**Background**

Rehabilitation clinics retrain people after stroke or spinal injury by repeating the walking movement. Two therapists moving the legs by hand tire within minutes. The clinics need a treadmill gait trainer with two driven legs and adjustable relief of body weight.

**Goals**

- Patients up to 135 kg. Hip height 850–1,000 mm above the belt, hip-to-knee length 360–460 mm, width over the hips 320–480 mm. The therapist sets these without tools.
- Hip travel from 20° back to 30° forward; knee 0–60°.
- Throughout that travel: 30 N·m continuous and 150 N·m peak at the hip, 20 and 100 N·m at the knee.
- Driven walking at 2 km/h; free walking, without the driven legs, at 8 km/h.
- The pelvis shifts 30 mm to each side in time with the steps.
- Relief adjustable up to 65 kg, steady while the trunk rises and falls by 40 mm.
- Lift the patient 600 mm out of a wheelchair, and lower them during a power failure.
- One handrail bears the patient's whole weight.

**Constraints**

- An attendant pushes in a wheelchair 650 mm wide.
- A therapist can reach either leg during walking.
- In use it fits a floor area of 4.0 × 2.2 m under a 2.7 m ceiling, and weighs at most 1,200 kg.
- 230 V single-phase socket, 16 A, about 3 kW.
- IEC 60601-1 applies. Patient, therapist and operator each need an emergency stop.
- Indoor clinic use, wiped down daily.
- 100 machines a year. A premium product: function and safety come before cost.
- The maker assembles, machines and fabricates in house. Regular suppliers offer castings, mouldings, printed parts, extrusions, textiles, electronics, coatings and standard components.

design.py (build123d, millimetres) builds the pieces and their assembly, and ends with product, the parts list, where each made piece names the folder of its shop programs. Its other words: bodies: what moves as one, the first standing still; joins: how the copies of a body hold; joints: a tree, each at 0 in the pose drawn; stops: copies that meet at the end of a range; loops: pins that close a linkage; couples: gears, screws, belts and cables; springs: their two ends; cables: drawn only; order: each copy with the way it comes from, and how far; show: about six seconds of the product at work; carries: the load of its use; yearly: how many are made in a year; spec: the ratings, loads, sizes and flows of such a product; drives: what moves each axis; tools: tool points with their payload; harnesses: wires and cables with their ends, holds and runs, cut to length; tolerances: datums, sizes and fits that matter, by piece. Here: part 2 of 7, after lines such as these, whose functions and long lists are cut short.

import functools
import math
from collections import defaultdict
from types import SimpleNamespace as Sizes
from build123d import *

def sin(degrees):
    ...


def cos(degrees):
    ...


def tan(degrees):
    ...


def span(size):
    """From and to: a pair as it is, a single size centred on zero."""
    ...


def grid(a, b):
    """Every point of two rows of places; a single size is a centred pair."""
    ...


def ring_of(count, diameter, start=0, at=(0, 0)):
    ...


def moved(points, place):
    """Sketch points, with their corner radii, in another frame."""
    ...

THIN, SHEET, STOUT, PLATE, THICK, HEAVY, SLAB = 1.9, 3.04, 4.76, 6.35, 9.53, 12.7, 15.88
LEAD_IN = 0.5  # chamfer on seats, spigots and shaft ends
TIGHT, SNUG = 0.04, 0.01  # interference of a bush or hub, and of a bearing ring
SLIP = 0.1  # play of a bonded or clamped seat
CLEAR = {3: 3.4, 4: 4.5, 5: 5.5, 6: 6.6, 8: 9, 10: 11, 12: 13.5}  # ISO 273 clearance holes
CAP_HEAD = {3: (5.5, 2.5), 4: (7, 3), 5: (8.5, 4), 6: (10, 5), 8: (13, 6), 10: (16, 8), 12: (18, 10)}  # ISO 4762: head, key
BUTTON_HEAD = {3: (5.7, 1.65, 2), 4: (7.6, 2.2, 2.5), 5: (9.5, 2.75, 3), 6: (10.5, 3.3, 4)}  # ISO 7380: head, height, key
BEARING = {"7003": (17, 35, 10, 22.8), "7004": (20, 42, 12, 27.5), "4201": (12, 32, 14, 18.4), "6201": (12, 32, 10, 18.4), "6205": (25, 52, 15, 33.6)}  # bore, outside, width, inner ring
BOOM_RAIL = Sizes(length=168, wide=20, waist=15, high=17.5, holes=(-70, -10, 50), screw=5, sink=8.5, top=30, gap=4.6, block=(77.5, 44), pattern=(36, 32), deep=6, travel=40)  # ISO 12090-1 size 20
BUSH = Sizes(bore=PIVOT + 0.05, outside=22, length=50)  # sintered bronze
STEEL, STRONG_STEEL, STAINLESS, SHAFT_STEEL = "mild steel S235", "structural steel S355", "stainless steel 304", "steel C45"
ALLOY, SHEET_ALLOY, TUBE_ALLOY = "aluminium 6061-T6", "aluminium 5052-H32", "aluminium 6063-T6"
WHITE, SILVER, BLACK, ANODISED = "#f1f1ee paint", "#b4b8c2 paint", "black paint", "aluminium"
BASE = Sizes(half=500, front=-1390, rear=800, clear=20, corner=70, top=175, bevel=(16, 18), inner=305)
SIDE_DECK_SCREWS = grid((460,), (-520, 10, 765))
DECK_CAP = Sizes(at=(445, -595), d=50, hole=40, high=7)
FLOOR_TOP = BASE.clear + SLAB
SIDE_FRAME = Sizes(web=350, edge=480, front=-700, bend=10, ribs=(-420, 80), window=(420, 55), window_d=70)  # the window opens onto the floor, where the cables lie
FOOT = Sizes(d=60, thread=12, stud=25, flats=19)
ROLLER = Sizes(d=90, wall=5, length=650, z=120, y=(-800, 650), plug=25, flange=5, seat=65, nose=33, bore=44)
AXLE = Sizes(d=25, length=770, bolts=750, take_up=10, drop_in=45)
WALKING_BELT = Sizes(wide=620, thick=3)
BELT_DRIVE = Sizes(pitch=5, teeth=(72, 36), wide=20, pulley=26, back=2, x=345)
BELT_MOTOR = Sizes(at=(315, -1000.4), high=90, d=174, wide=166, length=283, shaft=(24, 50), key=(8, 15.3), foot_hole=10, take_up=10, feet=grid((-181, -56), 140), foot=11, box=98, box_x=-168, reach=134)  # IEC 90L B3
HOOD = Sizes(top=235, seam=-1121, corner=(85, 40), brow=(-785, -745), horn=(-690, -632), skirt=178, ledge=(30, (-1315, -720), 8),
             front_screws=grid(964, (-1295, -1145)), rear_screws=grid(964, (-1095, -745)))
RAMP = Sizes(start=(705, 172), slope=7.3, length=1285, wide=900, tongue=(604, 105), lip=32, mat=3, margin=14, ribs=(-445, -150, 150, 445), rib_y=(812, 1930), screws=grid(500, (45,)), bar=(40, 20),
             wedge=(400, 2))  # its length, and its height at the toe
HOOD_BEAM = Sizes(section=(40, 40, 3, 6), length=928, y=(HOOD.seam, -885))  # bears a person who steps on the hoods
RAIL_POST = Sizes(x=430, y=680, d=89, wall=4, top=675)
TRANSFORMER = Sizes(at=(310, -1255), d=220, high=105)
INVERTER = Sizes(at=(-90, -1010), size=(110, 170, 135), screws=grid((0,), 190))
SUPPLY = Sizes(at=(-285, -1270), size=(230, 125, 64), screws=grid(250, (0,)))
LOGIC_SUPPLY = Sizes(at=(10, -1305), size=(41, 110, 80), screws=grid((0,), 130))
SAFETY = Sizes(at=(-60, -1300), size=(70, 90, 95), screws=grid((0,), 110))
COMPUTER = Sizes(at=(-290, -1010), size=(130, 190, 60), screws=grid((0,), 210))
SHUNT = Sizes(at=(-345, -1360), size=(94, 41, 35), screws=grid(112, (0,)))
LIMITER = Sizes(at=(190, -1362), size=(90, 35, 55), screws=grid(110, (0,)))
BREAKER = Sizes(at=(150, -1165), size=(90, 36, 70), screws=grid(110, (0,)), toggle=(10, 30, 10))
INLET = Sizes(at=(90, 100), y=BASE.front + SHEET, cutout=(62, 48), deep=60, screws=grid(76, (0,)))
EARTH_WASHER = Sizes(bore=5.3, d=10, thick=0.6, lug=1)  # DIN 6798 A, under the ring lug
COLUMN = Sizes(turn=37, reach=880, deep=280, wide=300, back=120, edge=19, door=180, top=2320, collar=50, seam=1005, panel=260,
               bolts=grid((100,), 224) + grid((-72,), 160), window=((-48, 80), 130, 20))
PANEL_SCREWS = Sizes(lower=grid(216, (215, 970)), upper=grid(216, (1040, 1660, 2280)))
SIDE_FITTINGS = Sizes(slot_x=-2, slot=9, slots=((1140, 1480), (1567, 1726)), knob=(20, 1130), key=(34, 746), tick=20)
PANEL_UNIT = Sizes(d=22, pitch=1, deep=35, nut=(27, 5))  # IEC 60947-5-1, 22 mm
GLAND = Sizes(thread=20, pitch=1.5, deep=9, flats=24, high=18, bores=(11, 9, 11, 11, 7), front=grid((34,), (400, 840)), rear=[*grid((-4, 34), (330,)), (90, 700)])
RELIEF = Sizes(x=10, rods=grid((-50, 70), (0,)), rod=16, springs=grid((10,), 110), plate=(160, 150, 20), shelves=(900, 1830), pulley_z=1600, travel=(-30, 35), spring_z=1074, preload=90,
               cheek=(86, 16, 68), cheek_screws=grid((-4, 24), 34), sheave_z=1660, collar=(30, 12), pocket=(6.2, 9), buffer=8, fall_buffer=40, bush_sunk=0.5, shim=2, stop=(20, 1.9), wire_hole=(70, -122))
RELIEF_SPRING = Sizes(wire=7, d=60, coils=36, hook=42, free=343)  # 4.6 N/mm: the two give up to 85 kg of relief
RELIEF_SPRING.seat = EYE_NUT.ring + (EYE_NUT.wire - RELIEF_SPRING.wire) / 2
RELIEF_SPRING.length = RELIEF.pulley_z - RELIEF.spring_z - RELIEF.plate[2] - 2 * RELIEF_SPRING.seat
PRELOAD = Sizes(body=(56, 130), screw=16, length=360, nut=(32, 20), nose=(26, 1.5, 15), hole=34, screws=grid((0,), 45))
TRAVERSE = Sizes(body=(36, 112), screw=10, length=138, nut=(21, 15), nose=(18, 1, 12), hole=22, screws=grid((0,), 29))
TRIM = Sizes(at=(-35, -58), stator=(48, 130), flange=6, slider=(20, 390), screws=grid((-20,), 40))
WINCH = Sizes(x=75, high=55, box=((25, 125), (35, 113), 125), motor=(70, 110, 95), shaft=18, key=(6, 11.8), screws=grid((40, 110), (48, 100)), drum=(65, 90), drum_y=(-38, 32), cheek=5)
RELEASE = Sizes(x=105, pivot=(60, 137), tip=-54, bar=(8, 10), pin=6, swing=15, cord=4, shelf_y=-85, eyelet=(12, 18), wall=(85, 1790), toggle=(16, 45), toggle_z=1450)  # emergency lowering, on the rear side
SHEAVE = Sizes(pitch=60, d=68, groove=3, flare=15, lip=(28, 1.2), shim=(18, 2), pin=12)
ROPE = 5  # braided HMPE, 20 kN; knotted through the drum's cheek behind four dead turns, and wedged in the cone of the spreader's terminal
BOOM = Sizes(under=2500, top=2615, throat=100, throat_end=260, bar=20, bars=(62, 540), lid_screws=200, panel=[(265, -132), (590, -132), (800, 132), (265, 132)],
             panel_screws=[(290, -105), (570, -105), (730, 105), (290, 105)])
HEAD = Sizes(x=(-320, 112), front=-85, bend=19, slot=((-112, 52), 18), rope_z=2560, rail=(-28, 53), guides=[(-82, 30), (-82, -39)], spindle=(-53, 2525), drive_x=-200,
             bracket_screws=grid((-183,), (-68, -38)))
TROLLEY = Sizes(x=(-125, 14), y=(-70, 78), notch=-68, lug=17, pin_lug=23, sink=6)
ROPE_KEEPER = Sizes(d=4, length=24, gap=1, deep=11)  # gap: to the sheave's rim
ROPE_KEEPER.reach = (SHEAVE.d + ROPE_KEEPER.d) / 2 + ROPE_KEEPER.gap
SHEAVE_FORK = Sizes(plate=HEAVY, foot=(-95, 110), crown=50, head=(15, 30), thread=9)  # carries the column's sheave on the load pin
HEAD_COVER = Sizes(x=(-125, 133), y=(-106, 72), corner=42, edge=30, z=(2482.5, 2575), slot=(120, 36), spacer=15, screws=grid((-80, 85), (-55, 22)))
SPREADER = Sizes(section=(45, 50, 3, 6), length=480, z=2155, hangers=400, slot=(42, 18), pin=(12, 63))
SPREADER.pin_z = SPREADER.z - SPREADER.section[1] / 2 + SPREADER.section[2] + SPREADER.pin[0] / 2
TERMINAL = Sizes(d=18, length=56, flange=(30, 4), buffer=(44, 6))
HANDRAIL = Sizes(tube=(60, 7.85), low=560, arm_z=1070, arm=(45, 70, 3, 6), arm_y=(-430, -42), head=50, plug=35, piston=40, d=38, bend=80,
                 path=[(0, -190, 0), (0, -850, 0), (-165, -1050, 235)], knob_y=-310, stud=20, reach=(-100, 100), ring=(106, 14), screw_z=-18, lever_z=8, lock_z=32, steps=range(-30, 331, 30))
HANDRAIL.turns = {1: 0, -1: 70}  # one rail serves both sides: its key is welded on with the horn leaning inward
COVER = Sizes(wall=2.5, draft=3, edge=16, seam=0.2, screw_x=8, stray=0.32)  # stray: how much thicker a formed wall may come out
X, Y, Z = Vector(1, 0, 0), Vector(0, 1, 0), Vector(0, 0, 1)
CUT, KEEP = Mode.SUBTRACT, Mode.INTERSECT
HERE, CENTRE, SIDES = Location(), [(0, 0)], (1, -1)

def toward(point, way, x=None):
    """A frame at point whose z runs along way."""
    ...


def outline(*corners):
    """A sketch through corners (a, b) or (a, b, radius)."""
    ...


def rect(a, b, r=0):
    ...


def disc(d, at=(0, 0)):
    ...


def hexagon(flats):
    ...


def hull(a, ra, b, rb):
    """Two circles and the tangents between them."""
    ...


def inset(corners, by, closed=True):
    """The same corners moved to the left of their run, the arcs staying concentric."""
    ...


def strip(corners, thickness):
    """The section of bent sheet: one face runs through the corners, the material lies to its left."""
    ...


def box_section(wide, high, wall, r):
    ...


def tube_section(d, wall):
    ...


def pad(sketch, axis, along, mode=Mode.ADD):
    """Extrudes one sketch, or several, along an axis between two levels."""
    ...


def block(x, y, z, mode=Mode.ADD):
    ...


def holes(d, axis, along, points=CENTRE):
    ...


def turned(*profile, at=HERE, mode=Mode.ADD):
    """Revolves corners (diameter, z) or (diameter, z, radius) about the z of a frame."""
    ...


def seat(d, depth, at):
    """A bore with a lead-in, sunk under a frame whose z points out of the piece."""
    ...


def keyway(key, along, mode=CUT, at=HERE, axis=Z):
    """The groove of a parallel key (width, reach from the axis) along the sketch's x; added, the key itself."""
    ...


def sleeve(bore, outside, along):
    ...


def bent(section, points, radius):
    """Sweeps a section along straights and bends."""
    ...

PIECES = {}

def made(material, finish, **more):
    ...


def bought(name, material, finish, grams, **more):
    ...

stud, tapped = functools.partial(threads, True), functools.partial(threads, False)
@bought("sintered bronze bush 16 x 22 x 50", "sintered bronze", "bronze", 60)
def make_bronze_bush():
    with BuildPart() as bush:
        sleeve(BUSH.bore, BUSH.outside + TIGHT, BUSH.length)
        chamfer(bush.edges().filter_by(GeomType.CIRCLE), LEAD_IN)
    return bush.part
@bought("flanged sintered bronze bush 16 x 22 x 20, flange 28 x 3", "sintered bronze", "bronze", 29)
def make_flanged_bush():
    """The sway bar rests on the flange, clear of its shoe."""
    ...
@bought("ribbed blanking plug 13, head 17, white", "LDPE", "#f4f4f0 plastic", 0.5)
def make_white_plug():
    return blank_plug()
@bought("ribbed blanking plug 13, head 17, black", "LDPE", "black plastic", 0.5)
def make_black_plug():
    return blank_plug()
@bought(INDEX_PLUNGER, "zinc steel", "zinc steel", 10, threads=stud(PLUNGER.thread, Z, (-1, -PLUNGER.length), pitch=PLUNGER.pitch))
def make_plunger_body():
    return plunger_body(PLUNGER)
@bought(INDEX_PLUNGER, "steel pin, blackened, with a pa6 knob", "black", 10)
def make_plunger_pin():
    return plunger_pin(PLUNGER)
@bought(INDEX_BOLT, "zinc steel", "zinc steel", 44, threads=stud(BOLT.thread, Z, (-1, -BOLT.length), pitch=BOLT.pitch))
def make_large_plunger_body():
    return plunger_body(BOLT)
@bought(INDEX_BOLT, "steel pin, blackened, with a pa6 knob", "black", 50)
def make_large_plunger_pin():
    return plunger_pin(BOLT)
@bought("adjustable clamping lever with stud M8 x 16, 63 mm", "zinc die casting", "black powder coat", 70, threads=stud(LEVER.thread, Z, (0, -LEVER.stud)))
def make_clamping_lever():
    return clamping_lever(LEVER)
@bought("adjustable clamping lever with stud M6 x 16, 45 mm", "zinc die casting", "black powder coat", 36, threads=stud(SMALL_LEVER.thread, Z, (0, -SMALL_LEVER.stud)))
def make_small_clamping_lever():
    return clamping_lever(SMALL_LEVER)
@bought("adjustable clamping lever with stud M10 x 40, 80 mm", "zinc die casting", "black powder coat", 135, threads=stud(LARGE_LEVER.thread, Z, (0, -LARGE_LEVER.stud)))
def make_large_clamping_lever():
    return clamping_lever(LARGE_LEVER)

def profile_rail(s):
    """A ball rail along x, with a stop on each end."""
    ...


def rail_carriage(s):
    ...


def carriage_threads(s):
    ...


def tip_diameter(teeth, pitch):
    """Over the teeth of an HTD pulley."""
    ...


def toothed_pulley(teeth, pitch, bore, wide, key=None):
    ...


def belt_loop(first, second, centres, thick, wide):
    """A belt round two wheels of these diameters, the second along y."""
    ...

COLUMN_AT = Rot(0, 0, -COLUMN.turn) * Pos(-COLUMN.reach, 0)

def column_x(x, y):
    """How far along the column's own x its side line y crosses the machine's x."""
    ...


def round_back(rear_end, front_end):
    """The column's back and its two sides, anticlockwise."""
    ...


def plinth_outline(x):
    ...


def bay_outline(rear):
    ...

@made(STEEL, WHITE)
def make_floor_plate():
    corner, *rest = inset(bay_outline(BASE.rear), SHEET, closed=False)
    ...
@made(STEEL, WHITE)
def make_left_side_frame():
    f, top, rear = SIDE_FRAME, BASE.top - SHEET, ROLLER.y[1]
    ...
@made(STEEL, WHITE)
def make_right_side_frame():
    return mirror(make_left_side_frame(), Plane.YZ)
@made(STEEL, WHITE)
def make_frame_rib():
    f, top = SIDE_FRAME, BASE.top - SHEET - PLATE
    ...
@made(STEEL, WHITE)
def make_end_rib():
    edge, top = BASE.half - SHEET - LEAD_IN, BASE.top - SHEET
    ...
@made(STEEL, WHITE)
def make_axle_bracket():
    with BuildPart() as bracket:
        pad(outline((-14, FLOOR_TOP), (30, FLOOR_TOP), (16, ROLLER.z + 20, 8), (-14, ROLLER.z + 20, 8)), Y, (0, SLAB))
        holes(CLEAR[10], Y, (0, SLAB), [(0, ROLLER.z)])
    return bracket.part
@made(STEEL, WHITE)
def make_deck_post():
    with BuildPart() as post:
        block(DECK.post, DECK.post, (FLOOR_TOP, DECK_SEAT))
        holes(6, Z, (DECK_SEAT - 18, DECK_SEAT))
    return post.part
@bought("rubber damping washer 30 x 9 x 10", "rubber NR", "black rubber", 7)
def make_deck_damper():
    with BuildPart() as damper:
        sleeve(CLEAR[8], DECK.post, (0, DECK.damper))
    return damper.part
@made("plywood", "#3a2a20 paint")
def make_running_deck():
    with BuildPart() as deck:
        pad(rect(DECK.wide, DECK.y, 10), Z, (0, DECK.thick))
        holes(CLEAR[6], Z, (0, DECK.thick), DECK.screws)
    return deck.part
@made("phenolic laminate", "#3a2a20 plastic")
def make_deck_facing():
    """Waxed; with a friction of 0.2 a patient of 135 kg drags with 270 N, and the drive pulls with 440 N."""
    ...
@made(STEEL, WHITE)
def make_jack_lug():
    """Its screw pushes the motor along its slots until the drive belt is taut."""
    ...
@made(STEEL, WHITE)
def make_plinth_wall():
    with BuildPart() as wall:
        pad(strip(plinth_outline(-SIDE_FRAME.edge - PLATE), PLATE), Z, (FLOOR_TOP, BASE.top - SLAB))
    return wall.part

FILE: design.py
@made(STEEL, WHITE)
def make_plinth_top():
    with BuildPart() as plate:
        pad(outline(*plinth_outline(-SIDE_FRAME.edge)), Z, (-SLAB, 0))
        pad(rect(*COLUMN.window), Z, (-SLAB, 0), CUT)
        holes(12, Z, (-SLAB, 0), COLUMN.bolts)
    return plate.part


@made(STEEL, WHITE)
def make_left_bay_wall():
    top, (crest, toe) = HOOD.top - SHEET, HOOD.horn
    with BuildPart() as wall:
        pad(strip([(BASE.half - HOOD.corner[0], BASE.front), *bay_outline(toe)[2:]], SHEET), Z, (BASE.clear, top))
        pad(outline((crest - SHEET, top), (toe, HOOD.skirt - 2 * SHEET), (toe, top)), X, 2 * BASE.half, CUT)
        pad([hull((y, 55), 4, (y, 115), 4) for y in range(-1100, -920, 20)], X, 2 * BASE.half, CUT)  # air for the motor
    return wall.part


@made(STEEL, WHITE)
def make_right_bay_wall():
    return mirror(make_left_bay_wall(), Plane.YZ)


@made(STEEL, WHITE)
def make_bay_front():
    along = (INLET.y, INLET.y + SHEET)
    with BuildPart() as wall:
        block(2 * (BASE.half - BASE.corner), along, (FLOOR_TOP, HOOD.top - SHEET))
        pad(Pos(INLET.at) * rect(*INLET.cutout), Y, along, CUT)
        holes(4, Y, along, moved(INLET.screws, Pos(INLET.at)))
    return wall.part


def hood_corner(side, gap=0):
    size, r = HOOD.corner
    return Pos(side * BASE.half, BASE.front) * rect(2 * (size + gap), 2 * (size + gap), r + gap)


@made(STEEL, WHITE)
def make_hood_corner():
    with BuildPart() as plate:
        pad(outline(*bay_outline(HOOD.seam)), Z, SHEET)
        pad(hood_corner(1), Z, SHEET, KEEP)
    return plate.part


@made(STEEL, WHITE)
def make_hood_beam():
    with BuildPart() as beam:
        pad(box_section(*HOOD_BEAM.section), X, HOOD_BEAM.length)
    return beam.part


@made(STEEL, WHITE)
def make_hood_ledge():
    wide, long, thick = HOOD.ledge
    with BuildPart() as bar:
        block(wide, long, (-thick, 0))
        holes(5, Z, (-thick, 0), [(0, y) for x, y in HOOD.front_screws + HOOD.rear_screws if x > 0])
    return bar.part


@made(STEEL, WHITE)
def make_front_hood():
    with BuildPart() as lid:
        pad(outline(*bay_outline(HOOD.seam - 1)), Z, (-SHEET, 0))
        pad([hood_corner(side, 2) for side in SIDES], Z, (-SHEET, 0), CUT)
        holes(CLEAR[5], Z, (-SHEET, 0), HOOD.front_screws)
    return lid.part


@made(STEEL, WHITE)
def make_rear_hood():
    def section(crest, toe):
        return strip([(toe, HOOD.skirt), (crest, HOOD.top, 2 * SHEET), (HOOD.seam + 1, HOOD.top)], SHEET)
    with BuildPart() as lid:
        block(2 * BASE.half, (HOOD.seam + 1, HOOD.brow[0] - 3 * SHEET), (HOOD.top - SHEET, HOOD.top))
        pad(section(*HOOD.brow), X, 2 * (BASE.inner - SHEET))
        for side in SIDES:
            pad(section(*HOOD.horn), X, (side * BASE.inner, side * BASE.half))
        holes(CLEAR[5], Z, (HOOD.top - SHEET, HOOD.top), HOOD.rear_screws)
    return lid.part


@made(STEEL, WHITE)
def make_hood_cheek():
    top, low = HOOD.top - SHEET, BASE.top + 1
    with BuildPart() as cheek:
        pad(outline((HOOD.brow[0] - 3 * SHEET, top), (HOOD.brow[1] - 3 * SHEET, low), (HOOD.horn[1] - SHEET, low), (HOOD.horn[0] - SHEET, top)), X, SHEET)
    return cheek.part


def side_deck():
    b, r = BASE, 2 * SHEET
    with BuildPart() as deck:
        pad(strip([(b.half, b.clear - SHEET), (b.half, b.top - b.bevel[1], r), (b.half - b.bevel[0], b.top, r), (b.inner, b.top)], SHEET), Y, (HOOD.horn[1] + 1, b.rear))
        holes(RAIL_POST.d + 1, Z, (b.top - SHEET, b.top), [(RAIL_POST.x, RAIL_POST.y)])
        holes(CLEAR[5], Z, (b.top - SHEET, b.top), SIDE_DECK_SCREWS)
    return deck.part


@made(STEEL, WHITE)
def make_left_side_deck():
    plain = side_deck()
    with BuildPart() as deck:
        add(plain)
        holes(DECK_CAP.hole, Z, (BASE.top - SHEET, BASE.top), [DECK_CAP.at])
    return deck.part


@bought("self-adhesive domed hole cap 40, head 50", "PA6", "#b4b8c2 plastic", 10)
def make_deck_cap():
    c = DECK_CAP
    with BuildPart() as plug:
        turned((0, 0), (c.hole - 4, 0), (c.hole - 4, -SHEET), (c.hole - LEAD_IN, -SHEET), (c.hole - LEAD_IN, 0), (c.d, 0), (c.d, c.high, 6), (0, c.high))
    return plug.part


@made(STEEL, WHITE)
def make_right_side_deck():
    left, ends = side_deck(), moved(plinth_outline(-SIDE_FRAME.edge), COLUMN_AT)
    with BuildPart() as deck:
        add(left.mirror(Plane.YZ))
        block((-BASE.half, 2 - SIDE_FRAME.edge), (ends[-1][1] - 2, ends[0][1] + BASE.bevel[1]), (0, BASE.top), CUT)
    return deck.part


@bought("levelling foot M12 x 25, base 60, hexagon 19, 10 kN", "steel", "black rubber", 190, threads=stud(FOOT.thread, Z, (BASE.clear, BASE.clear + FOOT.stud)))
def make_levelling_foot():
    with BuildPart() as foot:
        turned((0, 0), (FOOT.d, 0), (FOOT.d, BASE.clear / 4), (FOOT.thread, BASE.clear / 2 + 2), (FOOT.thread, BASE.clear + FOOT.stud), (0, BASE.clear + FOOT.stud))
        pad(hexagon(FOOT.flats), Z, (BASE.clear / 4, BASE.clear))
    return foot.part


@made(STEEL, "steel")
def make_roller_tube():
    with BuildPart() as tube:
        pad(tube_section(ROLLER.d, ROLLER.wall), Z, ROLLER.length)
    return tube.part


def roller_hub(nose):
    r, seat_d, seat_deep = ROLLER, BEARING["6205"][1] - TIGHT / 4, BEARING["6205"][2]
    plug, end = r.d - 2 * r.wall - 2 * SLIP, nose[-1][1] if nose else r.flange
    with BuildPart() as hub:
        turned((r.bore, -r.plug), (plug - 2, -r.plug), (plug, 1 - r.plug), (plug, 0), (r.d, 0), (r.d, r.flange), *nose,
               (seat_d + 2 * LEAD_IN, end), (seat_d, end - LEAD_IN), (seat_d, end - seat_deep), (r.bore, end - seat_deep))
    return hub.part


@made(STEEL, "steel")
def make_roller_hub():
    return roller_hub([])


@made(STEEL, "steel")
def make_driving_hub():
    return roller_hub([(ROLLER.seat, ROLLER.flange), (ROLLER.seat, ROLLER.nose - 1), (ROLLER.seat - 2, ROLLER.nose)])


@made(SHAFT_STEEL, "steel")
def make_roller_axle():
    with BuildPart() as axle:
        pad(disc(AXLE.d + SNUG), Z, AXLE.length)
        holes(10, X, 2 * AXLE.d, grid((0,), AXLE.bolts))
    return axle.part


@bought("endless treadmill belt, coated polyester, 620 x 3190 x 3", "rubber", "#232326 rubber", 6500, flexible=True)
def make_walking_belt():
    return belt_loop(ROLLER.d, ROLLER.d, ROLLER.y[1] - ROLLER.y[0], WALKING_BELT.thick, WALKING_BELT.wide)


@bought("flanged timing pulley HTD 5M, 72 teeth, finished bore 65", "aluminium", ANODISED, 470)
def make_roller_pulley():
    return toothed_pulley(BELT_DRIVE.teeth[0], BELT_DRIVE.pitch, ROLLER.seat - 2 * TIGHT, BELT_DRIVE.pulley)


@bought("flanged timing pulley HTD 5M, 36 teeth, finished bore 24 with keyway", "aluminium", ANODISED, 140)
def make_motor_pulley():
    return toothed_pulley(BELT_DRIVE.teeth[1], BELT_DRIVE.pitch, BELT_MOTOR.shaft[0] - SNUG, BELT_DRIVE.pulley, BELT_MOTOR.key)


DRIVE_BELT_RUN = Vector(0, BELT_MOTOR.at[1] - ROLLER.y[0], FLOOR_TOP + BELT_MOTOR.high - ROLLER.z)


@bought("timing belt round-tooth 5 mm, 20 wide, endless, 675 long, 135 teeth", "rubber", "black rubber", 50, flexible=True)
def make_drive_belt():
    return belt_loop(*[tip_diameter(n, BELT_DRIVE.pitch) for n in BELT_DRIVE.teeth], DRIVE_BELT_RUN.length, BELT_DRIVE.back, BELT_DRIVE.wide)


INDUCTION_MOTOR = "induction motor 90L B3, 1.5 kW, 1420 rpm, 230 V delta, slotted feet, terminal box at the side"


@bought(INDUCTION_MOTOR, "aluminium", "#3f78a8 paint", 12500)
def make_belt_motor():
    m = BELT_MOTOR
    axis, fins = (0, m.high), (70 - m.length, -25)
    with BuildPart() as motor:
        pad(disc(m.d - 26, axis), X, (-m.length, 0))
        pad([Pos(axis) * Rot(0, 0, a) * rect(m.d - 1, 4) for a in range(0, 180, 15)], X, fins)
        pad(disc(m.d, axis), X, (-m.length, fins[0]))
        block((-195, -42), m.wide, (0, m.foot))
        block((-195, -42), m.box, (0, m.high / 3))
        block((m.box_x, m.box_x + m.box), (-m.reach, 0), (m.high - m.box / 2, m.high + m.box / 2))
        for d, along in ((m.foot_hole, (0, m.foot)), (18, (m.foot, m.high + m.d))):
            pad([Pos(p) * rect(d, d + m.take_up, d / 2) for p in m.feet], Z, along, CUT)
        holes(m.shaft[0] + SLIP / 2, X, (20 - m.length, 0), [axis])
    return motor.part


@bought(INDUCTION_MOTOR, SHAFT_STEEL, "steel", 1100)
def make_belt_motor_shaft():
    with BuildPart() as shaft:
        pad(disc(BELT_MOTOR.shaft[0], (0, BELT_MOTOR.high)), X, (21 - BELT_MOTOR.length, BELT_MOTOR.shaft[1]))
        keyway(BELT_MOTOR.key, (5, BELT_MOTOR.shaft[1] - 5), Mode.ADD, Pos(0, BELT_MOTOR.high), X)  # DIN 6885, 8 x 7
    return shaft.part


@bought("medical isolating transformer, toroidal, potted, 230 V / 230 V 3 kVA, with a thermal cut-out 120 C in the primary and terminal block", "steel", "black plastic", 24000)
def make_transformer():
    t = TRANSFORMER
    with BuildPart() as ring:
        turned((CLEAR[8], 0), (t.d, 0), (t.d, t.high, 20), (40, t.high), (40, 25), (CLEAR[8], 25))
        block((-t.d / 2 - 12, 20 - t.d / 2), 90, (40, 75))
    return ring.part


def cased_unit(unit, fins=0, toggle=None):
    """A bought unit in a case, with a fixing lug at each end."""
    wide, long, high = unit.size
    with BuildPart() as case:
        pad(rect(wide, long, 3), Z, (0, high))
        pad(hull(unit.screws[0], 9, unit.screws[1], 9), Z, (0, 2))
        holes(CLEAR[5], Z, (0, 2), unit.screws)
        if fins:
            pad([Pos(wide * (k + 0.5) / fins - wide / 2, 0) * rect(wide / fins / 2, 0.8 * long) for k in range(fins)], Z, (high - 6, high), CUT)
        if toggle:
            block(*toggle[:2], (high, high + toggle[2]))
    return case.part


@bought("inrush current limiter for toroidal transformers, 230 V 16 A, with bypass relay", "plastic", "dark grey plastic", 140)
def make_inrush_limiter():
    return cased_unit(LIMITER, 8)


@bought("two-pole miniature circuit breaker C 13 A, 230 V, in a surface housing", "plastic", "#d8d8d4 plastic", 280)
def make_circuit_breaker():
    """Holds the transformer's secondary to its 3 kVA."""
    return cased_unit(BREAKER, toggle=BREAKER.toggle)


@bought("frequency inverter 230 V 1.5 kW, vector control, CANopen, safe torque off", "plastic and aluminium", "dark grey plastic", 1700)
def make_inverter():
    return cased_unit(INVERTER, 6)


@bought("enclosed medical power supply 230 V to 48 V 1500 W, 3000 W for 5 s, soft start", "aluminium", "aluminium", 2100)
def make_power_supply():
    return cased_unit(SUPPLY, 14)


@bought("enclosed medical power supply 230 V to 48 V 150 W", "aluminium", "aluminium", 450)
def make_logic_supply():
    return cased_unit(LOGIC_SUPPLY, 4)


@bought("safety contactor unit, two channels with cross-fault detection, force-guided contacts 2 x 16 A 250 V AC and 2 x 24 V, monitored reset, 24 V 4 W, PL e", "plastic", "#e0b820 plastic", 600)
def make_safety_contactor():
    return cased_unit(SAFETY)


@bought("shunt regulator for 48 V servo supplies, 52 V, 25 W, 300 W peak", "aluminium", "black paint", 150)
def make_shunt_regulator():
    return cased_unit(SHUNT, 8)


@bought("fanless real-time control computer 48 V 25 W, CANopen and Ethernet", "aluminium", "black paint", 1600)
def make_control_computer():
    return cased_unit(COMPUTER, 10)


@bought("mains inlet IEC 60320 C20, 250 V 16 A, with filter and two-pole circuit breaker switch", "plastic", "black plastic", 180)
def make_mains_inlet():
    wide, high = INLET.cutout
    with BuildPart() as inlet:
        block(wide - 1, (0, INLET.deep), high - 1)
        pad(rect(wide + 26, high + 6, 4), Y, (-3, 0))
        block((-28, 2), (-3, 18), 23, CUT)
        pad(outline((-3, -12), (-4, -12), (-8, 12), (-3, 12)), X, (9, 27))
        holes(CLEAR[4], Y, (-3, 0), INLET.screws)
    return inlet.part


def ramp_outline(margin=0):
    """The tongue's lip reaches over the rear roller and shuts the nip to 5 mm, or 2 mm with the belt fully taken up."""
    tongue, long, half = RAMP.tongue[0] / 2, RAMP.tongue[1], RAMP.wide / 2
    side = [(tongue, margin - RAMP.lip), (tongue, long), (half, long, 10), (half, RAMP.length, 10)]
    return outline(*side, *[(-c[0], *c[1:]) for c in side[::-1]])


@made(SHEET_ALLOY, "aluminium")
def make_ramp_plate():
    with BuildPart() as plate:
        pad(ramp_outline(), Z, (-STOUT, 0))
        holes(CLEAR[6], Z, (-STOUT, 0), RAMP.screws)
    return plate.part


@made("rubber NR", "#232326 rubber")
def make_ramp_mat():
    with BuildPart() as mat:
        pad(ramp_outline(RAMP.margin), Z, (0, RAMP.mat))
        holes(BUTTON_HEAD[6][0] + 2, Z, (0, RAMP.mat), RAMP.screws)
    return mat.part


@made("rubber NR", "#232326 rubber")
def make_ramp_wedge():
    """Fills the step of 16 between a side deck and the ramp beside its tongue."""
    def mat_top(y):
        return RAMP.start[1] - (y - RAMP.start[0]) * tan(RAMP.slope)
    long, toe = RAMP.wedge
    front, rear = BASE.rear + 1, BASE.rear + 1 + long
    with BuildPart() as wedge:
        pad(outline((front, mat_top(front)), (rear, mat_top(rear)), (rear, mat_top(rear) + toe), (front, BASE.top)), X, RAMP.wide / 2 - BASE.inner)
    return wedge.part


@made(SHEET_ALLOY, "aluminium")
def make_ramp_rib():
    def under(y):
        return y, RAMP.start[1] - (y - RAMP.start[0]) * tan(RAMP.slope) - (RAMP.mat + STOUT) / cos(RAMP.slope)
    with BuildPart() as rib:
        pad(outline(*[(y, 0) for y in RAMP.rib_y], *[under(y) for y in RAMP.rib_y[::-1]]), X, STOUT)
    return rib.part


@made(STEEL, WHITE)
def make_ramp_bar():
    with BuildPart() as bar:
        block(2 * SIDE_FRAME.web, RAMP.bar[0], (-RAMP.bar[1], 0))
        holes(6, Z, (-RAMP.bar[1], 0), [(x, 0) for x, _ in RAMP.screws])
    return bar.part


@made(STEEL, WHITE)
def make_handrail_post():
    with BuildPart() as post:
        pad(tube_section(RAIL_POST.d, RAIL_POST.wall), Z, (FLOOR_TOP, RAIL_POST.top))
        holes(CLEAR[6], Y, 2 * RAIL_POST.d, [(0, RAIL_POST.top + HANDRAIL.screw_z)])
    return post.part


@bought("serrated lock washer M5, DIN 6798 A", "spring steel", "zinc steel", 0.18)
def make_earth_lock_washer():
    w = EARTH_WASHER
    with BuildPart() as washer:
        sleeve(w.bore, w.d, (0, w.thick))
        holes(1.5, Z, (0, w.thick), ring_of(11, w.d - 1))
    return washer.part


# ---------------------------------------------------------------- Column
def column_outline():
    x, y = COLUMN.deep / 2, COLUMN.wide / 2
    return [(x, y, COLUMN.edge), (-x, y, COLUMN.back), (-x, -y, COLUMN.back), (x, -y, COLUMN.edge)]


def scale_ticks():
    """The scales beside the two slots: both ends of each tick."""
    f = SIDE_FITTINGS
    return [[(f.slot_x + x, -COLUMN.wide / 2, z) for x in (12, 26)] for low, high in f.slots for z in range(low + f.tick, high, f.tick)]


@made(STEEL, WHITE)
def make_column_shell():
    x, f = COLUMN.deep / 2, SIDE_FITTINGS
    side = (-COLUMN.wide / 2, PLATE - COLUMN.wide / 2)
    with BuildPart() as shell:
        pad(strip([(x, COLUMN.door / 2), *column_outline(), (x, -COLUMN.door / 2)], PLATE), Z, (BASE.top, COLUMN.top))
        pad([hull((f.slot_x, low), f.slot / 2, (f.slot_x, high), f.slot / 2) for low, high in f.slots], Y, side, CUT)
        holes(PANEL_UNIT.d + LEAD_IN, Y, side, [f.knob, f.key])
        holes(RELEASE.eyelet[0], Y, (COLUMN.wide / 2 - PLATE, COLUMN.wide / 2), [RELEASE.wall])
        holes(GLAND.thread, Y, side, GLAND.front)
        holes(GLAND.thread, Y, (COLUMN.wide / 2 - PLATE, COLUMN.wide / 2), GLAND.rear)
        holes(5, X, (x - PLATE, x), PANEL_SCREWS.lower + PANEL_SCREWS.upper)
    return shell.part


def column_flange(gap, thick, bolt_hole):
    with BuildPart() as flange:
        pad(outline(*inset(column_outline(), gap)), Z, (0, thick))
        pad(rect(*COLUMN.window), Z, (0, thick), CUT)
        holes(bolt_hole, Z, (0, thick), COLUMN.bolts)
    return flange.part


@made(STEEL, WHITE)
def make_bolting_flange():
    return column_flange(PLATE + SLIP, SLAB, CLEAR[12])


@made(STEEL, WHITE)
def make_tapped_flange():
    return column_flange(PLATE + SLIP, SLAB, 12)


@made(ALLOY, "#97979b paint")
def make_column_collar():
    return column_flange(SHEET, COLUMN.collar, CLEAR[12])


def column_panel(z, screws):
    with BuildPart() as panel:
        pad(rect(COLUMN.panel, (z[0] + 4, z[1] - 4), 4), X, (0, THIN))
        holes(CLEAR[5], X, (0, THIN), screws)
    return panel.part


@made(STEEL, SILVER)
def make_lower_column_panel():
    return column_panel((BASE.top, COLUMN.seam), PANEL_SCREWS.lower)


@made(STEEL, SILVER)
def make_upper_column_panel():
    return column_panel((COLUMN.seam, COLUMN.top), PANEL_SCREWS.upper)


def shelf_blank():
    y = COLUMN.wide / 2 - PLATE - SLIP
    side = [(130, y - 15), (115, y), (COLUMN.back - COLUMN.deep / 2, y), (-75, y - 50)]
    pad(outline(*side, *[(a, -b) for a, b in side[::-1]]), Z, (0, THICK))
    holes(CLEAR[8], Z, (0, THICK), RELIEF.rods)


@made(STEEL, WHITE)
def make_lower_shelf():
    with BuildPart() as shelf:
        shelf_blank()
        holes(20, Z, (0, THICK), [RELIEF.wire_hole])
        holes(PRELOAD.hole, Z, (0, THICK), [(RELIEF.x, 0)])
        holes(CLEAR[4], Z, (0, THICK), moved(PRELOAD.screws, Pos(RELIEF.x, 0)))
    return shelf.part


@made(STEEL, WHITE)
def make_upper_shelf():
    r = TRIM.slider[0] / 2 + 1
    with BuildPart() as shelf:
        shelf_blank()
        pad(rect((RELIEF.x - 40, RELIEF.x + 42), 52, 8), Z, (0, THICK), CUT)
        pad(hull(TRIM.at, r, (COLUMN.deep, TRIM.at[1]), r), Z, (0, THICK), CUT)
        holes(CLEAR[8], Z, (0, THICK), WINCH.screws)
        holes(RELEASE.eyelet[0], Z, (0, THICK), [(RELEASE.x, RELEASE.shelf_y)])
        holes(5, Z, (0, THICK), moved(TRIM.screws, Pos(TRIM.at)))
    return shelf.part


def guide_rod(length, pockets=()):
    with BuildPart() as rod:
        pad(disc(RELIEF.rod), Z, (0, length))
        holes(8, Z, (0, 24))
        holes(8, Z, (length - 24, length))
        for z in pockets:
            holes(RELIEF.pocket[0], Y, (-RELIEF.rod, RELIEF.pocket[1] - RELIEF.rod / 2), [(0, z)])
    return rod.part


ROD_Z = (RELIEF.shelves[0] + THICK, RELIEF.shelves[1] - RELIEF.shim)
PULLEY_BUSH_Z = (RELIEF.plate[2] - BUSH.length) / 2 - RELIEF.bush_sunk  # the bushes end below the pulley plate's top, so that the fall buffers meet the plate itself
BUFFER_Z = RELIEF.pulley_z + RELIEF.travel[0] + PULLEY_BUSH_Z - BUSH.length / 2 - RELIEF.buffer
COLLAR_Z = [*[RELIEF.spring_z + side * (RELIEF.preload + (BUSH.length + RELIEF.collar[1]) / 2) for side in SIDES], BUFFER_Z - RELIEF.collar[1] / 2]


@made("hardened shaft steel", "chrome")
def make_relief_rod():
    """The screw of each stop collar stands in a pocket, so that the collar holds by shear."""
    return guide_rod(ROD_Z[1] - ROD_Z[0], [z - ROD_Z[0] for z in COLLAR_Z])


@bought("laminated shim 8.4 x 16 x 2, peeled to fit", "stainless steel", "stainless steel", 2)
def make_rod_shim():
    with BuildPart() as shim:
        sleeve(8.4, RELIEF.rod, (0, RELIEF.shim))
    return shim.part


@bought("polyurethane buffer ring 16.5 x 30 x 8, 90 Shore A", "rubber", "black rubber", 5)
def make_relief_buffer():
    with BuildPart() as ring:
        sleeve(RELIEF.rod + LEAD_IN, RELIEF.collar[0], (0, RELIEF.buffer))
    return ring.part


@bought("cellular polyurethane buffer 16.5 x 30 x 40 with a steel washer bonded to each end, 3.5 kN at 20 of travel", "rubber", "black rubber", 30)
def make_fall_buffer():
    """Two of these catch the pulley plate when a patient collapses: 135 kg, dropping a rise of 90 on a harness of 30 N/mm, pull the rope with 3.6 kN, and the plate rises by only 65."""
    with BuildPart() as ring:
        sleeve(RELIEF.rod + LEAD_IN, RELIEF.collar[0], (-RELIEF.fall_buffer, 0))
    return ring.part


def relief_plate_blank():
    long, wide, thick = RELIEF.plate
    pad(Pos(RELIEF.x, 0) * rect(long, wide, 20), Z, thick)
    for x, y in RELIEF.rods:
        seat(BUSH.outside, thick, Pos(x, y, thick / 2))
    holes(CLEAR[10], Z, thick, RELIEF.springs)
    holes(POINTERS.d + SLIP, Y, (-wide / 2, 14 - wide / 2), [(SIDE_FITTINGS.slot_x, 0)])


@made(ALLOY, ANODISED)
def make_pulley_plate():
    with BuildPart() as plate:
        relief_plate_blank()
        holes(CLEAR[8], Z, RELIEF.plate[2], RELIEF.cheek_screws + [TRIM.at])
    return plate.part


@made(ALLOY, ANODISED)
def make_spring_plate():
    with BuildPart() as plate:
        relief_plate_blank()
        holes(PRELOAD.nose[0], Z, RELIEF.plate[2], [(RELIEF.x, 0)])
    return plate.part


KEEPERS = Sizes(moving=ring_of(4, 2 * ROPE_KEEPER.reach, 180)[:3], column=ring_of(4, 2 * ROPE_KEEPER.reach, 90)[:2])  # about a sheave, wherever the rope lies in it


@made(ALLOY, ANODISED)
def make_sheave_cheek():
    """One stands on each side of the moving sheave. Their pin is bent with 105 MPa by a hanging patient of 135 kg, and with 290 MPa by a falling one."""
    (wide, thick, high), pin = RELIEF.cheek, (0, RELIEF.sheave_z - RELIEF.pulley_z - RELIEF.plate[2] / 2)
    with BuildPart() as cheek:
        pad(outline((-wide / 2, 0), (wide / 2, 0), (wide / 2, high, 18), (-wide / 2, high, 18)), Y, thick)
        holes(SHEAVE.pin, Y, thick, [pin])
        holes(ROPE_KEEPER.d, Y, thick, moved(KEEPERS.moving, Pos(pin)))
        holes(8, Z, (0, 22), [(x - RELIEF.x, 0) for x, y in RELIEF.cheek_screws if y > 0])
    return cheek.part


@made("spring steel", "blackened steel")
def make_relief_spring():
    s = RELIEF_SPRING
    r = (s.d - s.wire) / 2
    with BuildPart() as spring:
        pad(tube_section(s.d, s.wire), Z, (s.hook, s.length - s.hook))
        with Locations([toward((0, 0, z), Y) for z in (r, s.length - r)]):
            Torus(r, s.wire / 2)
        holes(s.d - 2 * s.wire, Z, (s.hook, s.length - s.hook))
        for gap in ((r, s.hook), (s.length - s.hook, s.length - r)):
            block((0, s.d), s.d, gap, CUT)
        block(2 * s.d, 2 * s.d, (0, s.length), KEEP)
    return spring.part


def pointer_path(plate_z, slot):
    rise, edge = sum(slot) / 2 - plate_z, -RELIEF.plate[1] / 2
    return [(0, edge + 10, 0), (0, edge - 40, 0), (0, edge - 40, rise), (0, -COLUMN.wide / 2, rise)]


POINTERS = Sizes(relief=pointer_path(RELIEF.spring_z, SIDE_FITTINGS.slots[0]), pulley=pointer_path(RELIEF.pulley_z + sum(RELIEF.travel) / 2, SIDE_FITTINGS.slots[1]), d=4, bend=8)


@made(STAINLESS, "stainless steel")
def make_relief_pointer():
    with BuildPart() as wire:
        bent(disc(POINTERS.d), POINTERS.relief, POINTERS.bend)
    return wire.part


@made(STAINLESS, "stainless steel")
def make_pulley_pointer():
    with BuildPart() as wire:
        bent(disc(POINTERS.d), POINTERS.pulley, POINTERS.bend)
    return wire.part


@bought("set collar 16 x 30 x 12, tapped M6", "steel", "blackened steel", 45, threads=tapped(6, X, (RELIEF.collar[0] / 2, RELIEF.rod / 2)))
def make_stop_collar():
    with BuildPart() as collar:
        sleeve(RELIEF.rod + SLIP / 2, *RELIEF.collar)
        holes(6, X, (0, RELIEF.collar[0]))
    return collar.part


STOP_SLEEVE_Z = RELIEF.pulley_z + RELIEF.travel[1] + RELIEF.plate[2] / 2 + RELIEF.fall_buffer


@made(STAINLESS, "stainless steel")
def make_stop_sleeve():
    """Under a patient's whole weight the pulley plate bears through its buffers and two of these on the upper shelf."""
    with BuildPart() as stop:
        pad(tube_section(*RELIEF.stop), Z, (0, RELIEF.shelves[1] - STOP_SLEEVE_Z))
    return stop.part


def spindle_motor(s):
    with BuildPart() as motor:
        pad(disc(s.body[0]), Z, (-s.body[1], 0))
        holes(s.screw + SLIP / 2, Z, (-21, 0))
        holes(4, Z, (-10, 0), s.screws)
    return motor.part


def spindle(s):
    with BuildPart() as screw:
        pad(disc(s.screw), Z, (-20, s.length))
    return screw.part


def spindle_nut(s):
    with BuildPart() as nut:
        sleeve(s.screw + SLIP / 2, s.nut[0], (-s.nut[1], 0))
        sleeve(s.screw + SLIP / 2, s.nose[0], (0, s.nose[2]))
    return nut.part


PRELOAD_DRIVE = "spindle motor 48 V 60 W with multi-turn absolute encoder, planetary gearbox 12:1, lead screw Tr16x4 and nut, 2.5 kN"
TRAVERSE_DRIVE = "spindle motor 48 V 250 W with spring-applied brake 0.4 N m, multi-turn absolute encoder, planetary gearbox 6:1, ball screw 10 x 4 and nut, 1.3 kN, 2 kN peak"


@bought(PRELOAD_DRIVE, "steel", "black paint", 1400, threads=tapped(4, Z, (0, -10), PRELOAD.screws))
def make_preload_motor():
    return spindle_motor(PRELOAD)


@bought(PRELOAD_DRIVE, "steel", "steel", 620)
def make_preload_spindle():
    return spindle(PRELOAD)


@bought(PRELOAD_DRIVE, "bronze", "bronze", 140, threads=stud(PRELOAD.nose[0], Z, (0, PRELOAD.nose[2]), pitch=PRELOAD.nose[1]))
def make_preload_nut():
    return spindle_nut(PRELOAD)


@bought(TRAVERSE_DRIVE, "steel", "black paint", 540, threads=tapped(4, Z, (0, -10), TRAVERSE.screws))
def make_traverse_motor():
    return spindle_motor(TRAVERSE)


@bought(TRAVERSE_DRIVE, "steel", "steel", 90)
def make_traverse_spindle():
    return spindle(TRAVERSE)


@bought(TRAVERSE_DRIVE, "steel", "grey steel", 45, threads=stud(TRAVERSE.nose[0], Z, (0, TRAVERSE.nose[2]), pitch=TRAVERSE.nose[1]))
def make_traverse_nut():
    return spindle_nut(TRAVERSE)


LINEAR_MOTOR = "tubular linear servo motor 48 V, 48 mm, stroke 110, 120 N, 400 N peak, with position sensor"


@bought(LINEAR_MOTOR, "steel", "black paint", 1200)
def make_trim_stator():
    with BuildPart() as stator:
        pad(disc(TRIM.stator[0]), Z, (0, TRIM.stator[1]))
        pad(rect(TRIM.stator[0] + 4, TRIM.stator[0] + 4, 5), Z, (0, TRIM.flange))
        holes(TRIM.slider[0] + SLIP, Z, (0, TRIM.stator[1]))
        holes(CLEAR[5], Z, (0, TRIM.flange), TRIM.screws)
    return stator.part


@bought(LINEAR_MOTOR, "stainless steel", "stainless steel", 950, threads=tapped(8, Z, (0, 20)))
def make_trim_slider():
    with BuildPart() as slider:
        pad(disc(TRIM.slider[0]), Z, (0, TRIM.slider[1]))
        holes(8, Z, (0, 20))
    return slider.part


WINCH_DRIVE = "self-locking worm gear motor 48 V 250 W, 14 rpm, 70 N m, with brake, encoder, end switches, and a sprung lever that unclutches the shaft onto a centrifugal lowering brake"


@bought(WINCH_DRIVE, "aluminium", "grey paint", 4600, threads=tapped(8, Z, (0, 18), WINCH.screws))
def make_winch_gear_motor():
    (x, y, high), (d, long, axis_z) = WINCH.box, WINCH.motor
    with BuildPart() as unit:
        pad(rect(x, (0, high), 8), Y, y)
        pad(disc(d, (sum(y) / 2, axis_z)), X, (x[0] - long, x[0] + 10))
        holes(WINCH.shaft + SLIP / 2, Y, (y[0], y[1] - 10), [(WINCH.x, WINCH.high)])
        holes(8, Z, (0, 18), WINCH.screws)
        pad(Pos(RELEASE.pivot) * rect(16, (high - RELEASE.pivot[1], 8)), X, (RELEASE.x - 12, RELEASE.x + 12))
        block((RELEASE.x - RELEASE.bar[0] / 2 - SLIP, RELEASE.x + RELEASE.bar[0] / 2 + SLIP), y, (high, 2 * high), CUT)
        holes(RELEASE.pin + SLIP / 2, X, x, [RELEASE.pivot])
    return unit.part

@bought(WINCH_DRIVE, "steel", "steel", 280)
def make_winch_shaft():
    with BuildPart() as shaft:
        pad(disc(WINCH.shaft - 2 * SNUG, (WINCH.x, WINCH.high)), Y, (WINCH.drum_y[0], WINCH.box[1][1] - 11))
        keyway(WINCH.key, (WINCH.drum_y[0] + 5, WINCH.drum_y[1] - 5), Mode.ADD, Pos(WINCH.x, WINCH.high), Y)  # DIN 6885, 6 x 6
    return shaft.part


@bought(WINCH_DRIVE, "steel", "zinc steel", 90)
def make_winch_lever():
    """While its cord is pulled, the patient sinks at 0.1 m/s with no power at all."""
    r, rest = RELEASE, WINCH.box[2] - RELEASE.pivot[1]
    tip, half = r.tip - r.pivot[0], r.bar[1] / 2
    with BuildPart() as lever:
        pad(outline((tip, -half), (12, -half), (16, rest), (24, rest), (24, half), (tip, half)), X, r.bar[0])
        pad(disc(r.pin), X, 24)
        holes(r.cord + 1, Z, r.bar[1], [(0, tip + half)])
    return lever.part


@bought("brass cord eyelet 6 x 12, flanged", "brass", "nickel", 8)
def make_cord_eyelet():
    (d, flange), bore = RELEASE.eyelet, RELEASE.cord + 2
    with BuildPart() as eyelet:
        turned((bore, -PLATE, 2), (d + TIGHT, -PLATE), (d + TIGHT, 0), (flange, 0), (flange, 3, 2), (bore, 3, 2))
    return eyelet.part


@bought("cord pull 16 x 45", "PA6", "#b01822 plastic", 6)
def make_cord_pull():
    (d, long), bore = RELEASE.toggle, RELEASE.cord
    with BuildPart() as pull:
        turned((bore, 0), (bore, -long), (d, -long, 4), (d / 2, 0))
    return pull.part


@made(ALLOY, ANODISED)
def make_winch_drum():
    (core, flange), (a, b), c = WINCH.drum, WINCH.drum_y, WINCH.cheek
    with BuildPart() as drum:
        turned((WINCH.shaft, a), (flange, a), (flange, a + c), (core, a + c), (core, b - c), (flange, b - c), (flange, b), (WINCH.shaft + 2 * LEAD_IN, b), (WINCH.shaft, b - LEAD_IN))
        holes(ROPE + 1, Z, (a, a + c), [((core + flange) / 4, 0)])
        holes(8, X, (0, core / 2))
        keyway(WINCH.key, WINCH.drum_y)
    return drum.part


def sheave(size):
    s, bore, half = SHEAVE, BEARING[size][1] - 2 * TIGHT, BEARING[size][2] / 2
    face, apex = half + s.lip[1], s.pitch - ROPE + 2 * s.groove * (1 - 1 / sin(s.flare))
    mouth = (s.d - apex) / 2 * tan(s.flare)
    with BuildPart() as wheel:
        turned((bore, -half), (s.lip[0], -half), (s.lip[0], -face), (s.d, -face), (s.d, -mouth), (apex, 0, s.groove), (s.d, mouth), (s.d, face),
               (bore + 2 * LEAD_IN, face), (bore, face - LEAD_IN))
    return wheel.part


@made("acetal (POM)", "white plastic")
def make_sheave():
    return sheave("6201")


@made("acetal (POM)", "white plastic")
def make_moving_sheave():
    """Bears twice the rope's pull: 2.65 kN, on a bearing for 6.2 kN."""
    return sheave("4201")


@bought("shim ring 12 x 18 x 2", "steel", "steel", 2)
def make_shim_ring():
    with BuildPart() as ring:
        sleeve(SHEAVE.pin + SLIP, SHEAVE.shim[0], (0, SHEAVE.shim[1]))
    return ring.part


SHEAVE_Y = BEARING["6201"][2] / 2 + SHEAVE.shim[1]  # from a sheave's middle to the face that carries it
FORK_FACE = SHEAVE_Y + SHEAVE_FORK.plate
LOAD_PIN_THREAD = (LEAD_IN - 2 * FORK_FACE, -2 * FORK_FACE - SHEAVE_FORK.thread)


@bought("double shear load pin 12 mm, end M10, 10 kN, with amplifier, 5 V", "stainless steel", "stainless steel", 85, threads=stud(10, Z, LOAD_PIN_THREAD))
def make_load_pin():
    """It reads 1.9 kN under a hanging patient of 135 kg, and 5 kN under a falling one."""
    (neck, end), (flats, high), d = LOAD_PIN_THREAD, SHEAVE_FORK.head, SHEAVE.pin - 3 * SNUG
    with BuildPart() as pin:
        turned((0, end), (10, end), (10, neck), (d - LEAD_IN, neck), (d, neck + LEAD_IN), (d, 0), (0, 0))
        pad(hexagon(flats), Z, (0, high))
    return pin.part


def panel_unit(*front):
    with BuildPart() as unit:
        turned((0, -PANEL_UNIT.deep), (PANEL_UNIT.d, -PANEL_UNIT.deep), (PANEL_UNIT.d, 0), *front)
    return unit.part


PANEL_THREAD = stud(PANEL_UNIT.d, Z, (0, -PANEL_UNIT.deep / 2), pitch=PANEL_UNIT.pitch)


@bought("lowering knob, rotary switch 22 mm, 1 NO, 48 V 3 A", "plastic", "black plastic", 45, threads=PANEL_THREAD)
def make_lowering_knob():
    return panel_unit((34, 0), (34, 6), (24, 6), (24, 12), (40, 14), (40, 30, 6), (0, 30))


@bought("key switch 22 mm, off - on - sprung start, 2 NO, 48 V 3 A", "zinc", "black plastic", 50, threads=PANEL_THREAD)
def make_key_switch():
    return panel_unit((29, 0), (27, 8), (14, 8), (14, 10), (0, 10))


@bought("panel nut M22x1", "brass", "nickel", 9, threads=tapped(PANEL_UNIT.d, Z, (0, PANEL_UNIT.nut[1]), pitch=PANEL_UNIT.pitch))
def make_panel_nut():
    with BuildPart() as nut:
        pad(hexagon(PANEL_UNIT.nut[0]), Z, (0, PANEL_UNIT.nut[1]))
        holes(PANEL_UNIT.d, Z, (0, PANEL_UNIT.nut[1]))
    return nut.part


def wall_gland(bore):
    PIECES[name := f"Wall gland {bore}"] = {"bought": f"short cable gland M20 x 1.5 for {bore - 4} to {bore} mm", "material": "PA6", "finish": "black plastic", "grams": 9,
                                            "threads": stud(GLAND.thread, Z, (0, -GLAND.deep), pitch=GLAND.pitch)}
    return name


def make_wall_gland(bore):
    g = GLAND
    with BuildPart() as gland:
        turned((0, -g.deep), (g.thread, -g.deep), (g.thread, 0), (g.flats - 1, 0), (g.flats - 1, g.high, 5), (0, g.high))
        pad(hexagon(g.flats), Z, (0, g.high / 2))
        holes(bore, Z, (-g.deep, g.high))
    return gland.part


# ---------------------------------------------------------------- Boom
BOOM_FOOT = COLUMN.top + COLUMN.collar
BOOM_ARMS = round_back(column_x(HEAD.x[1], COLUMN.wide / 2), column_x(HEAD.x[0], -COLUMN.wide / 2))
HEAD_CORNERS = moved([(x, HEAD.front, HEAD.bend) for x in HEAD.x], COLUMN_AT.inverse())
BOOM_LID_SCREWS = grid(BOOM.bars, BOOM.lid_screws)
SHEAVE_Z = HEAD.rope_z - SHEAVE.pitch / 2
# The column's sheave is turned about the rising rope to aim at the trolley's turning sheave: no fleet angle with the trolley centred, and 1.8 degrees at its ends
RISER = Pos(RELIEF.x - SHEAVE.pitch / 2, 0)
ROPE_SPAN = ((COLUMN_AT * RISER).inverse() * Pos(HEAD.guides[0])).position
SHEAVE_FORK_AT = RISER * Rot(0, 0, math.degrees(math.atan2(ROPE_SPAN.Y, ROPE_SPAN.X) - math.asin(SHEAVE.pitch / 2 / ROPE_SPAN.length))) * Pos(SHEAVE.pitch / 2, 0, SHEAVE_Z)


@made(STEEL, WHITE)
def make_boom_wall():
    far = 2 * COLUMN.reach
    with BuildPart() as wall:
        pad(strip(BOOM_ARMS, PLATE), Z, (BOOM_FOOT, BOOM.top))
        pad(outline((COLUMN.deep / 2, 0), (far, 0), (far, BOOM.under), (COLUMN.deep / 2, BOOM.under, BOOM.throat)), Y, far, CUT)
    return wall.part


@made(STEEL, WHITE)
def make_head_wall():
    (left, rear), (right, front) = moved([BOOM_ARMS[0], BOOM_ARMS[-1]], COLUMN_AT)
    with BuildPart() as wall:
        pad(strip([(right, front), (right, HEAD.front, HEAD.bend), (left, HEAD.front, HEAD.bend), (left, rear - PLATE * cos(COLUMN.turn))], PLATE), Z, (BOOM.under, BOOM.top))
    return wall.part


@made(STEEL, WHITE)
def make_boom_throat():
    with BuildPart() as throat:
        pad(strip([(COLUMN.deep / 2, BOOM_FOOT), (COLUMN.deep / 2, BOOM.under, BOOM.throat), (BOOM.throat_end, BOOM.under)], PLATE), Y, COLUMN.wide - 2 * PLATE)
    return throat.part


def boom_inside(gap):
    return inset(BOOM_ARMS + HEAD_CORNERS, PLATE + gap)


@made(STEEL, WHITE)
def make_boom_floor():
    plan = boom_inside(SLIP)
    plan[1:3] = [(BOOM.throat_end, c[1]) for c in plan[1:3]]
    with BuildPart() as plate:
        pad(outline(*moved(plan, COLUMN_AT)), Z, (0, PLATE))
        pad(rect(*HEAD.slot, 8), Z, (0, PLATE), CUT)
        holes(BOOM_RAIL.screw, Z, (0, PLATE), moved(grid(BOOM_RAIL.holes, (0,)), Pos(HEAD.rail)))
        holes(5, Z, (0, PLATE), moved(BOOM.panel_screws, COLUMN_AT) + HEAD.bracket_screws)
        holes(4, Z, (0, PLATE), HEAD_COVER.screws)
    return plate.part


@made(STEEL, WHITE)
def make_boom_lid():
    with BuildPart() as lid:
        pad(outline(*boom_inside(1)), Z, (-SHEET, 0))
        holes(CLEAR[5], Z, (-SHEET, 0), BOOM_LID_SCREWS)
    return lid.part


@made(STEEL, WHITE)
def make_boom_bar():
    with BuildPart() as bar:
        block(BOOM.bar, COLUMN.wide - 2 * PLATE, (-BOOM.bar / 2, 0))
        holes(5, Z, (-BOOM.bar, 0), grid((0,), BOOM.lid_screws))
    return bar.part


@made(STEEL, "#9a9ca2 paint")
def make_boom_panel():
    with BuildPart() as panel:
        pad(outline(*[(*c, 5) for c in BOOM.panel]), Z, (-THIN, 0))
        holes(CLEAR[5], Z, (-THIN, 0), BOOM.panel_screws)
    return panel.part


@made(STEEL, WHITE)
def make_sheave_bracket():
    f, foot = SHEAVE_FORK, BOOM_FOOT + SLAB - SHEAVE_Z
    with BuildPart() as bracket:
        pad(outline(*[(x, foot) for x in f.foot], (f.crown / 2, f.crown, 15), (-f.crown / 2 - 10, f.crown, 15)), Y, f.plate)
        holes(SHEAVE.pin, Y, f.plate)
        holes(ROPE_KEEPER.d, Y, f.plate, KEEPERS.column)
    return bracket.part


TROLLEY_Z = (BOOM.under + PLATE + BOOM_RAIL.top, HEAD.rope_z - SHEAVE_Y)
TROLLEY_SCREWS = moved(grid(*BOOM_RAIL.pattern), Pos(HEAD.rail))


@made(ALLOY, ANODISED)
def make_trolley():
    t, (rear, nose), (y, z) = TROLLEY, TROLLEY.x, HEAD.spindle
    with BuildPart() as plate:
        pad(outline((rear, t.y[0], 3), (t.notch, t.y[0], 8), (t.notch, SHEAVE_Y, 3.5), (nose, SHEAVE_Y, 3), (nose, t.y[1], 8), (rear, t.y[1], 30)), Z, TROLLEY_Z)
        pad(rect((-SHEAVE.pitch / 2 - t.lug, nose), (SHEAVE_Y, SHEAVE_Y + t.pin_lug), 3), Z, (z - 13, TROLLEY_Z[0]))
        block((rear, rear + t.lug), (y - 14, y + 14), (z - 13, TROLLEY_Z[0]))
        holes(10, Y, (SHEAVE_Y, SHEAVE_Y + t.pin_lug - 4), [(-SHEAVE.pitch / 2, SHEAVE_Z)])
        holes(ROPE_KEEPER.d, Y, (SHEAVE_Y, SHEAVE_Y + t.pin_lug), [(ROPE_KEEPER.reach - SHEAVE.pitch / 2, SHEAVE_Z)])
        holes(TRAVERSE.nose[0], X, (rear, rear + t.lug), [HEAD.spindle])
        holes(10, Z, TROLLEY_Z, HEAD.guides)
        holes(CLEAR[BOOM_RAIL.screw], Z, TROLLEY_Z, TROLLEY_SCREWS)
        holes(CAP_HEAD[BOOM_RAIL.screw][0] + LEAD_IN, Z, (TROLLEY_Z[1] - t.sink, TROLLEY_Z[1]), TROLLEY_SCREWS)
    return plate.part


@bought("ISO2338 4x24", "steel", "ground steel", 2.4)
def make_rope_keeper():
    with BuildPart() as pin:
        pad(disc(ROPE_KEEPER.d + SNUG), Z, (0, ROPE_KEEPER.length))
        chamfer(pin.edges().filter_by(GeomType.CIRCLE), ROPE_KEEPER.d / 10)
    return pin.part


@made(ALLOY, ANODISED)
def make_traverse_bracket():
    (y, z), x, floor = HEAD.spindle, HEAD.drive_x, BOOM.under + PLATE
    with BuildPart() as bracket:
        block((x, x + 8), (y - 22, y + 22), (floor, z + 18))
        block((x, x + 24), (y - 22, y + 22), (floor, floor + 6))
        holes(TRAVERSE.hole, X, (x, x + 8), [HEAD.spindle])
        holes(CLEAR[4], X, (x, x + 8), [(y + b, z) for _, b in TRAVERSE.screws])
        holes(CLEAR[5], Z, (floor, floor + 6), HEAD.bracket_screws)
    return bracket.part


BOOM_GUIDE = "profile rail 20 with carriage and end stops, 168 long, 27 kN static"


@bought(BOOM_GUIDE, "bearing steel", "ground steel", 370)
def make_boom_rail():
    return profile_rail(BOOM_RAIL)


@bought(BOOM_GUIDE, "bearing steel", "ground steel", 300, threads=carriage_threads(BOOM_RAIL))
def make_boom_carriage():
    return rail_carriage(BOOM_RAIL)


HEAD_COVER_AT = Pos(0, 0, HEAD_COVER.z[1]) * Rot(180, 0, 0)  # the rim is on z = 0 and the crown along z


def head_form(wall=0):
    c = HEAD_COVER
    (left, right), (front, back) = c.x, c.y
    return dome([(x, -y, c.corner) for x, y in ((left, back), (right, back), (right, front), (left, front))], c.z[1] - c.z[0], c.edge, wall)


HEAD_COVER.notches = [((2 * HEAD_COVER.x[0], HEAD.x[1] + 1.5), (-2 * HEAD_COVER.y[1], 1.5 - HEAD.front), HEAD_COVER.z[1] - BOOM.under + 1)]


@made("ABS", "#f4f4f0 plastic")
def make_head_cover():
    """Wraps the underside, the front and the end of the boom's head; the rope leaves through its slot."""
    c, skin, room = HEAD_COVER, head_form(), head_form(COVER.wall)
    with BuildPart() as cover:
        add(skin)
        add(room, mode=CUT)
        for a, b, deep in c.notches:
            block(a, b, (0, deep), CUT)
        pad(rect(*c.slot, c.slot[1] / 2), Z, (0, c.z[1] - c.z[0]), CUT)
        holes(CLEAR[4], Z, (0, c.z[1] - c.z[0]), [(x, -y) for x, y in c.screws])
    return cover.part


@bought("plain spacer 4.5 x 10 x 15", "PA6", "white plastic", 1)
def make_cover_spacer():
    with BuildPart() as spacer:
        sleeve(CLEAR[4], 10, (0, HEAD_COVER.spacer))
    return spacer.part


# ---------------------------------------------------------------- Spreader and harness
@made(STEEL, "#2e2c2b paint")
def make_spreader_bar(slotted=True):
    s = SPREADER
    with BuildPart() as bar:
        pad(box_section(*s.section), X, s.length)
        holes(TERMINAL.d + LEAD_IN, Z, s.section[1])
        if slotted:
            pad([Pos(x, 0) * rect(*s.slot, 3.5) for x in span(s.hangers)], Z, (-s.section[1], 0), CUT)
    return bar.part


@made(STEEL, "#2e2c2b paint")
def make_hanger_pin():
    """Welded inside the bar across each slot: the strap that hangs on it can leave it in no direction."""
    with BuildPart() as pin:
        pad(disc(SPREADER.pin[0]), X, SPREADER.pin[1])
    return pin.part


def tube_plug(section):
    wide, high, wall, r = section
    with BuildPart() as plug:
        pad(rect(wide, high, r), Z, (0, 3))
        pad(box_section(wide - 2 * (wall - TIGHT), high - 2 * (wall - TIGHT), 2, r - wall + TIGHT), Z, (-8, 0))  # its ribs as they lie in the tube
    return plug.part


@bought("ribbed tube plug 45 x 50", "LDPE", "black plastic", 8)
def make_spreader_plug():
    return tube_plug(SPREADER.section)
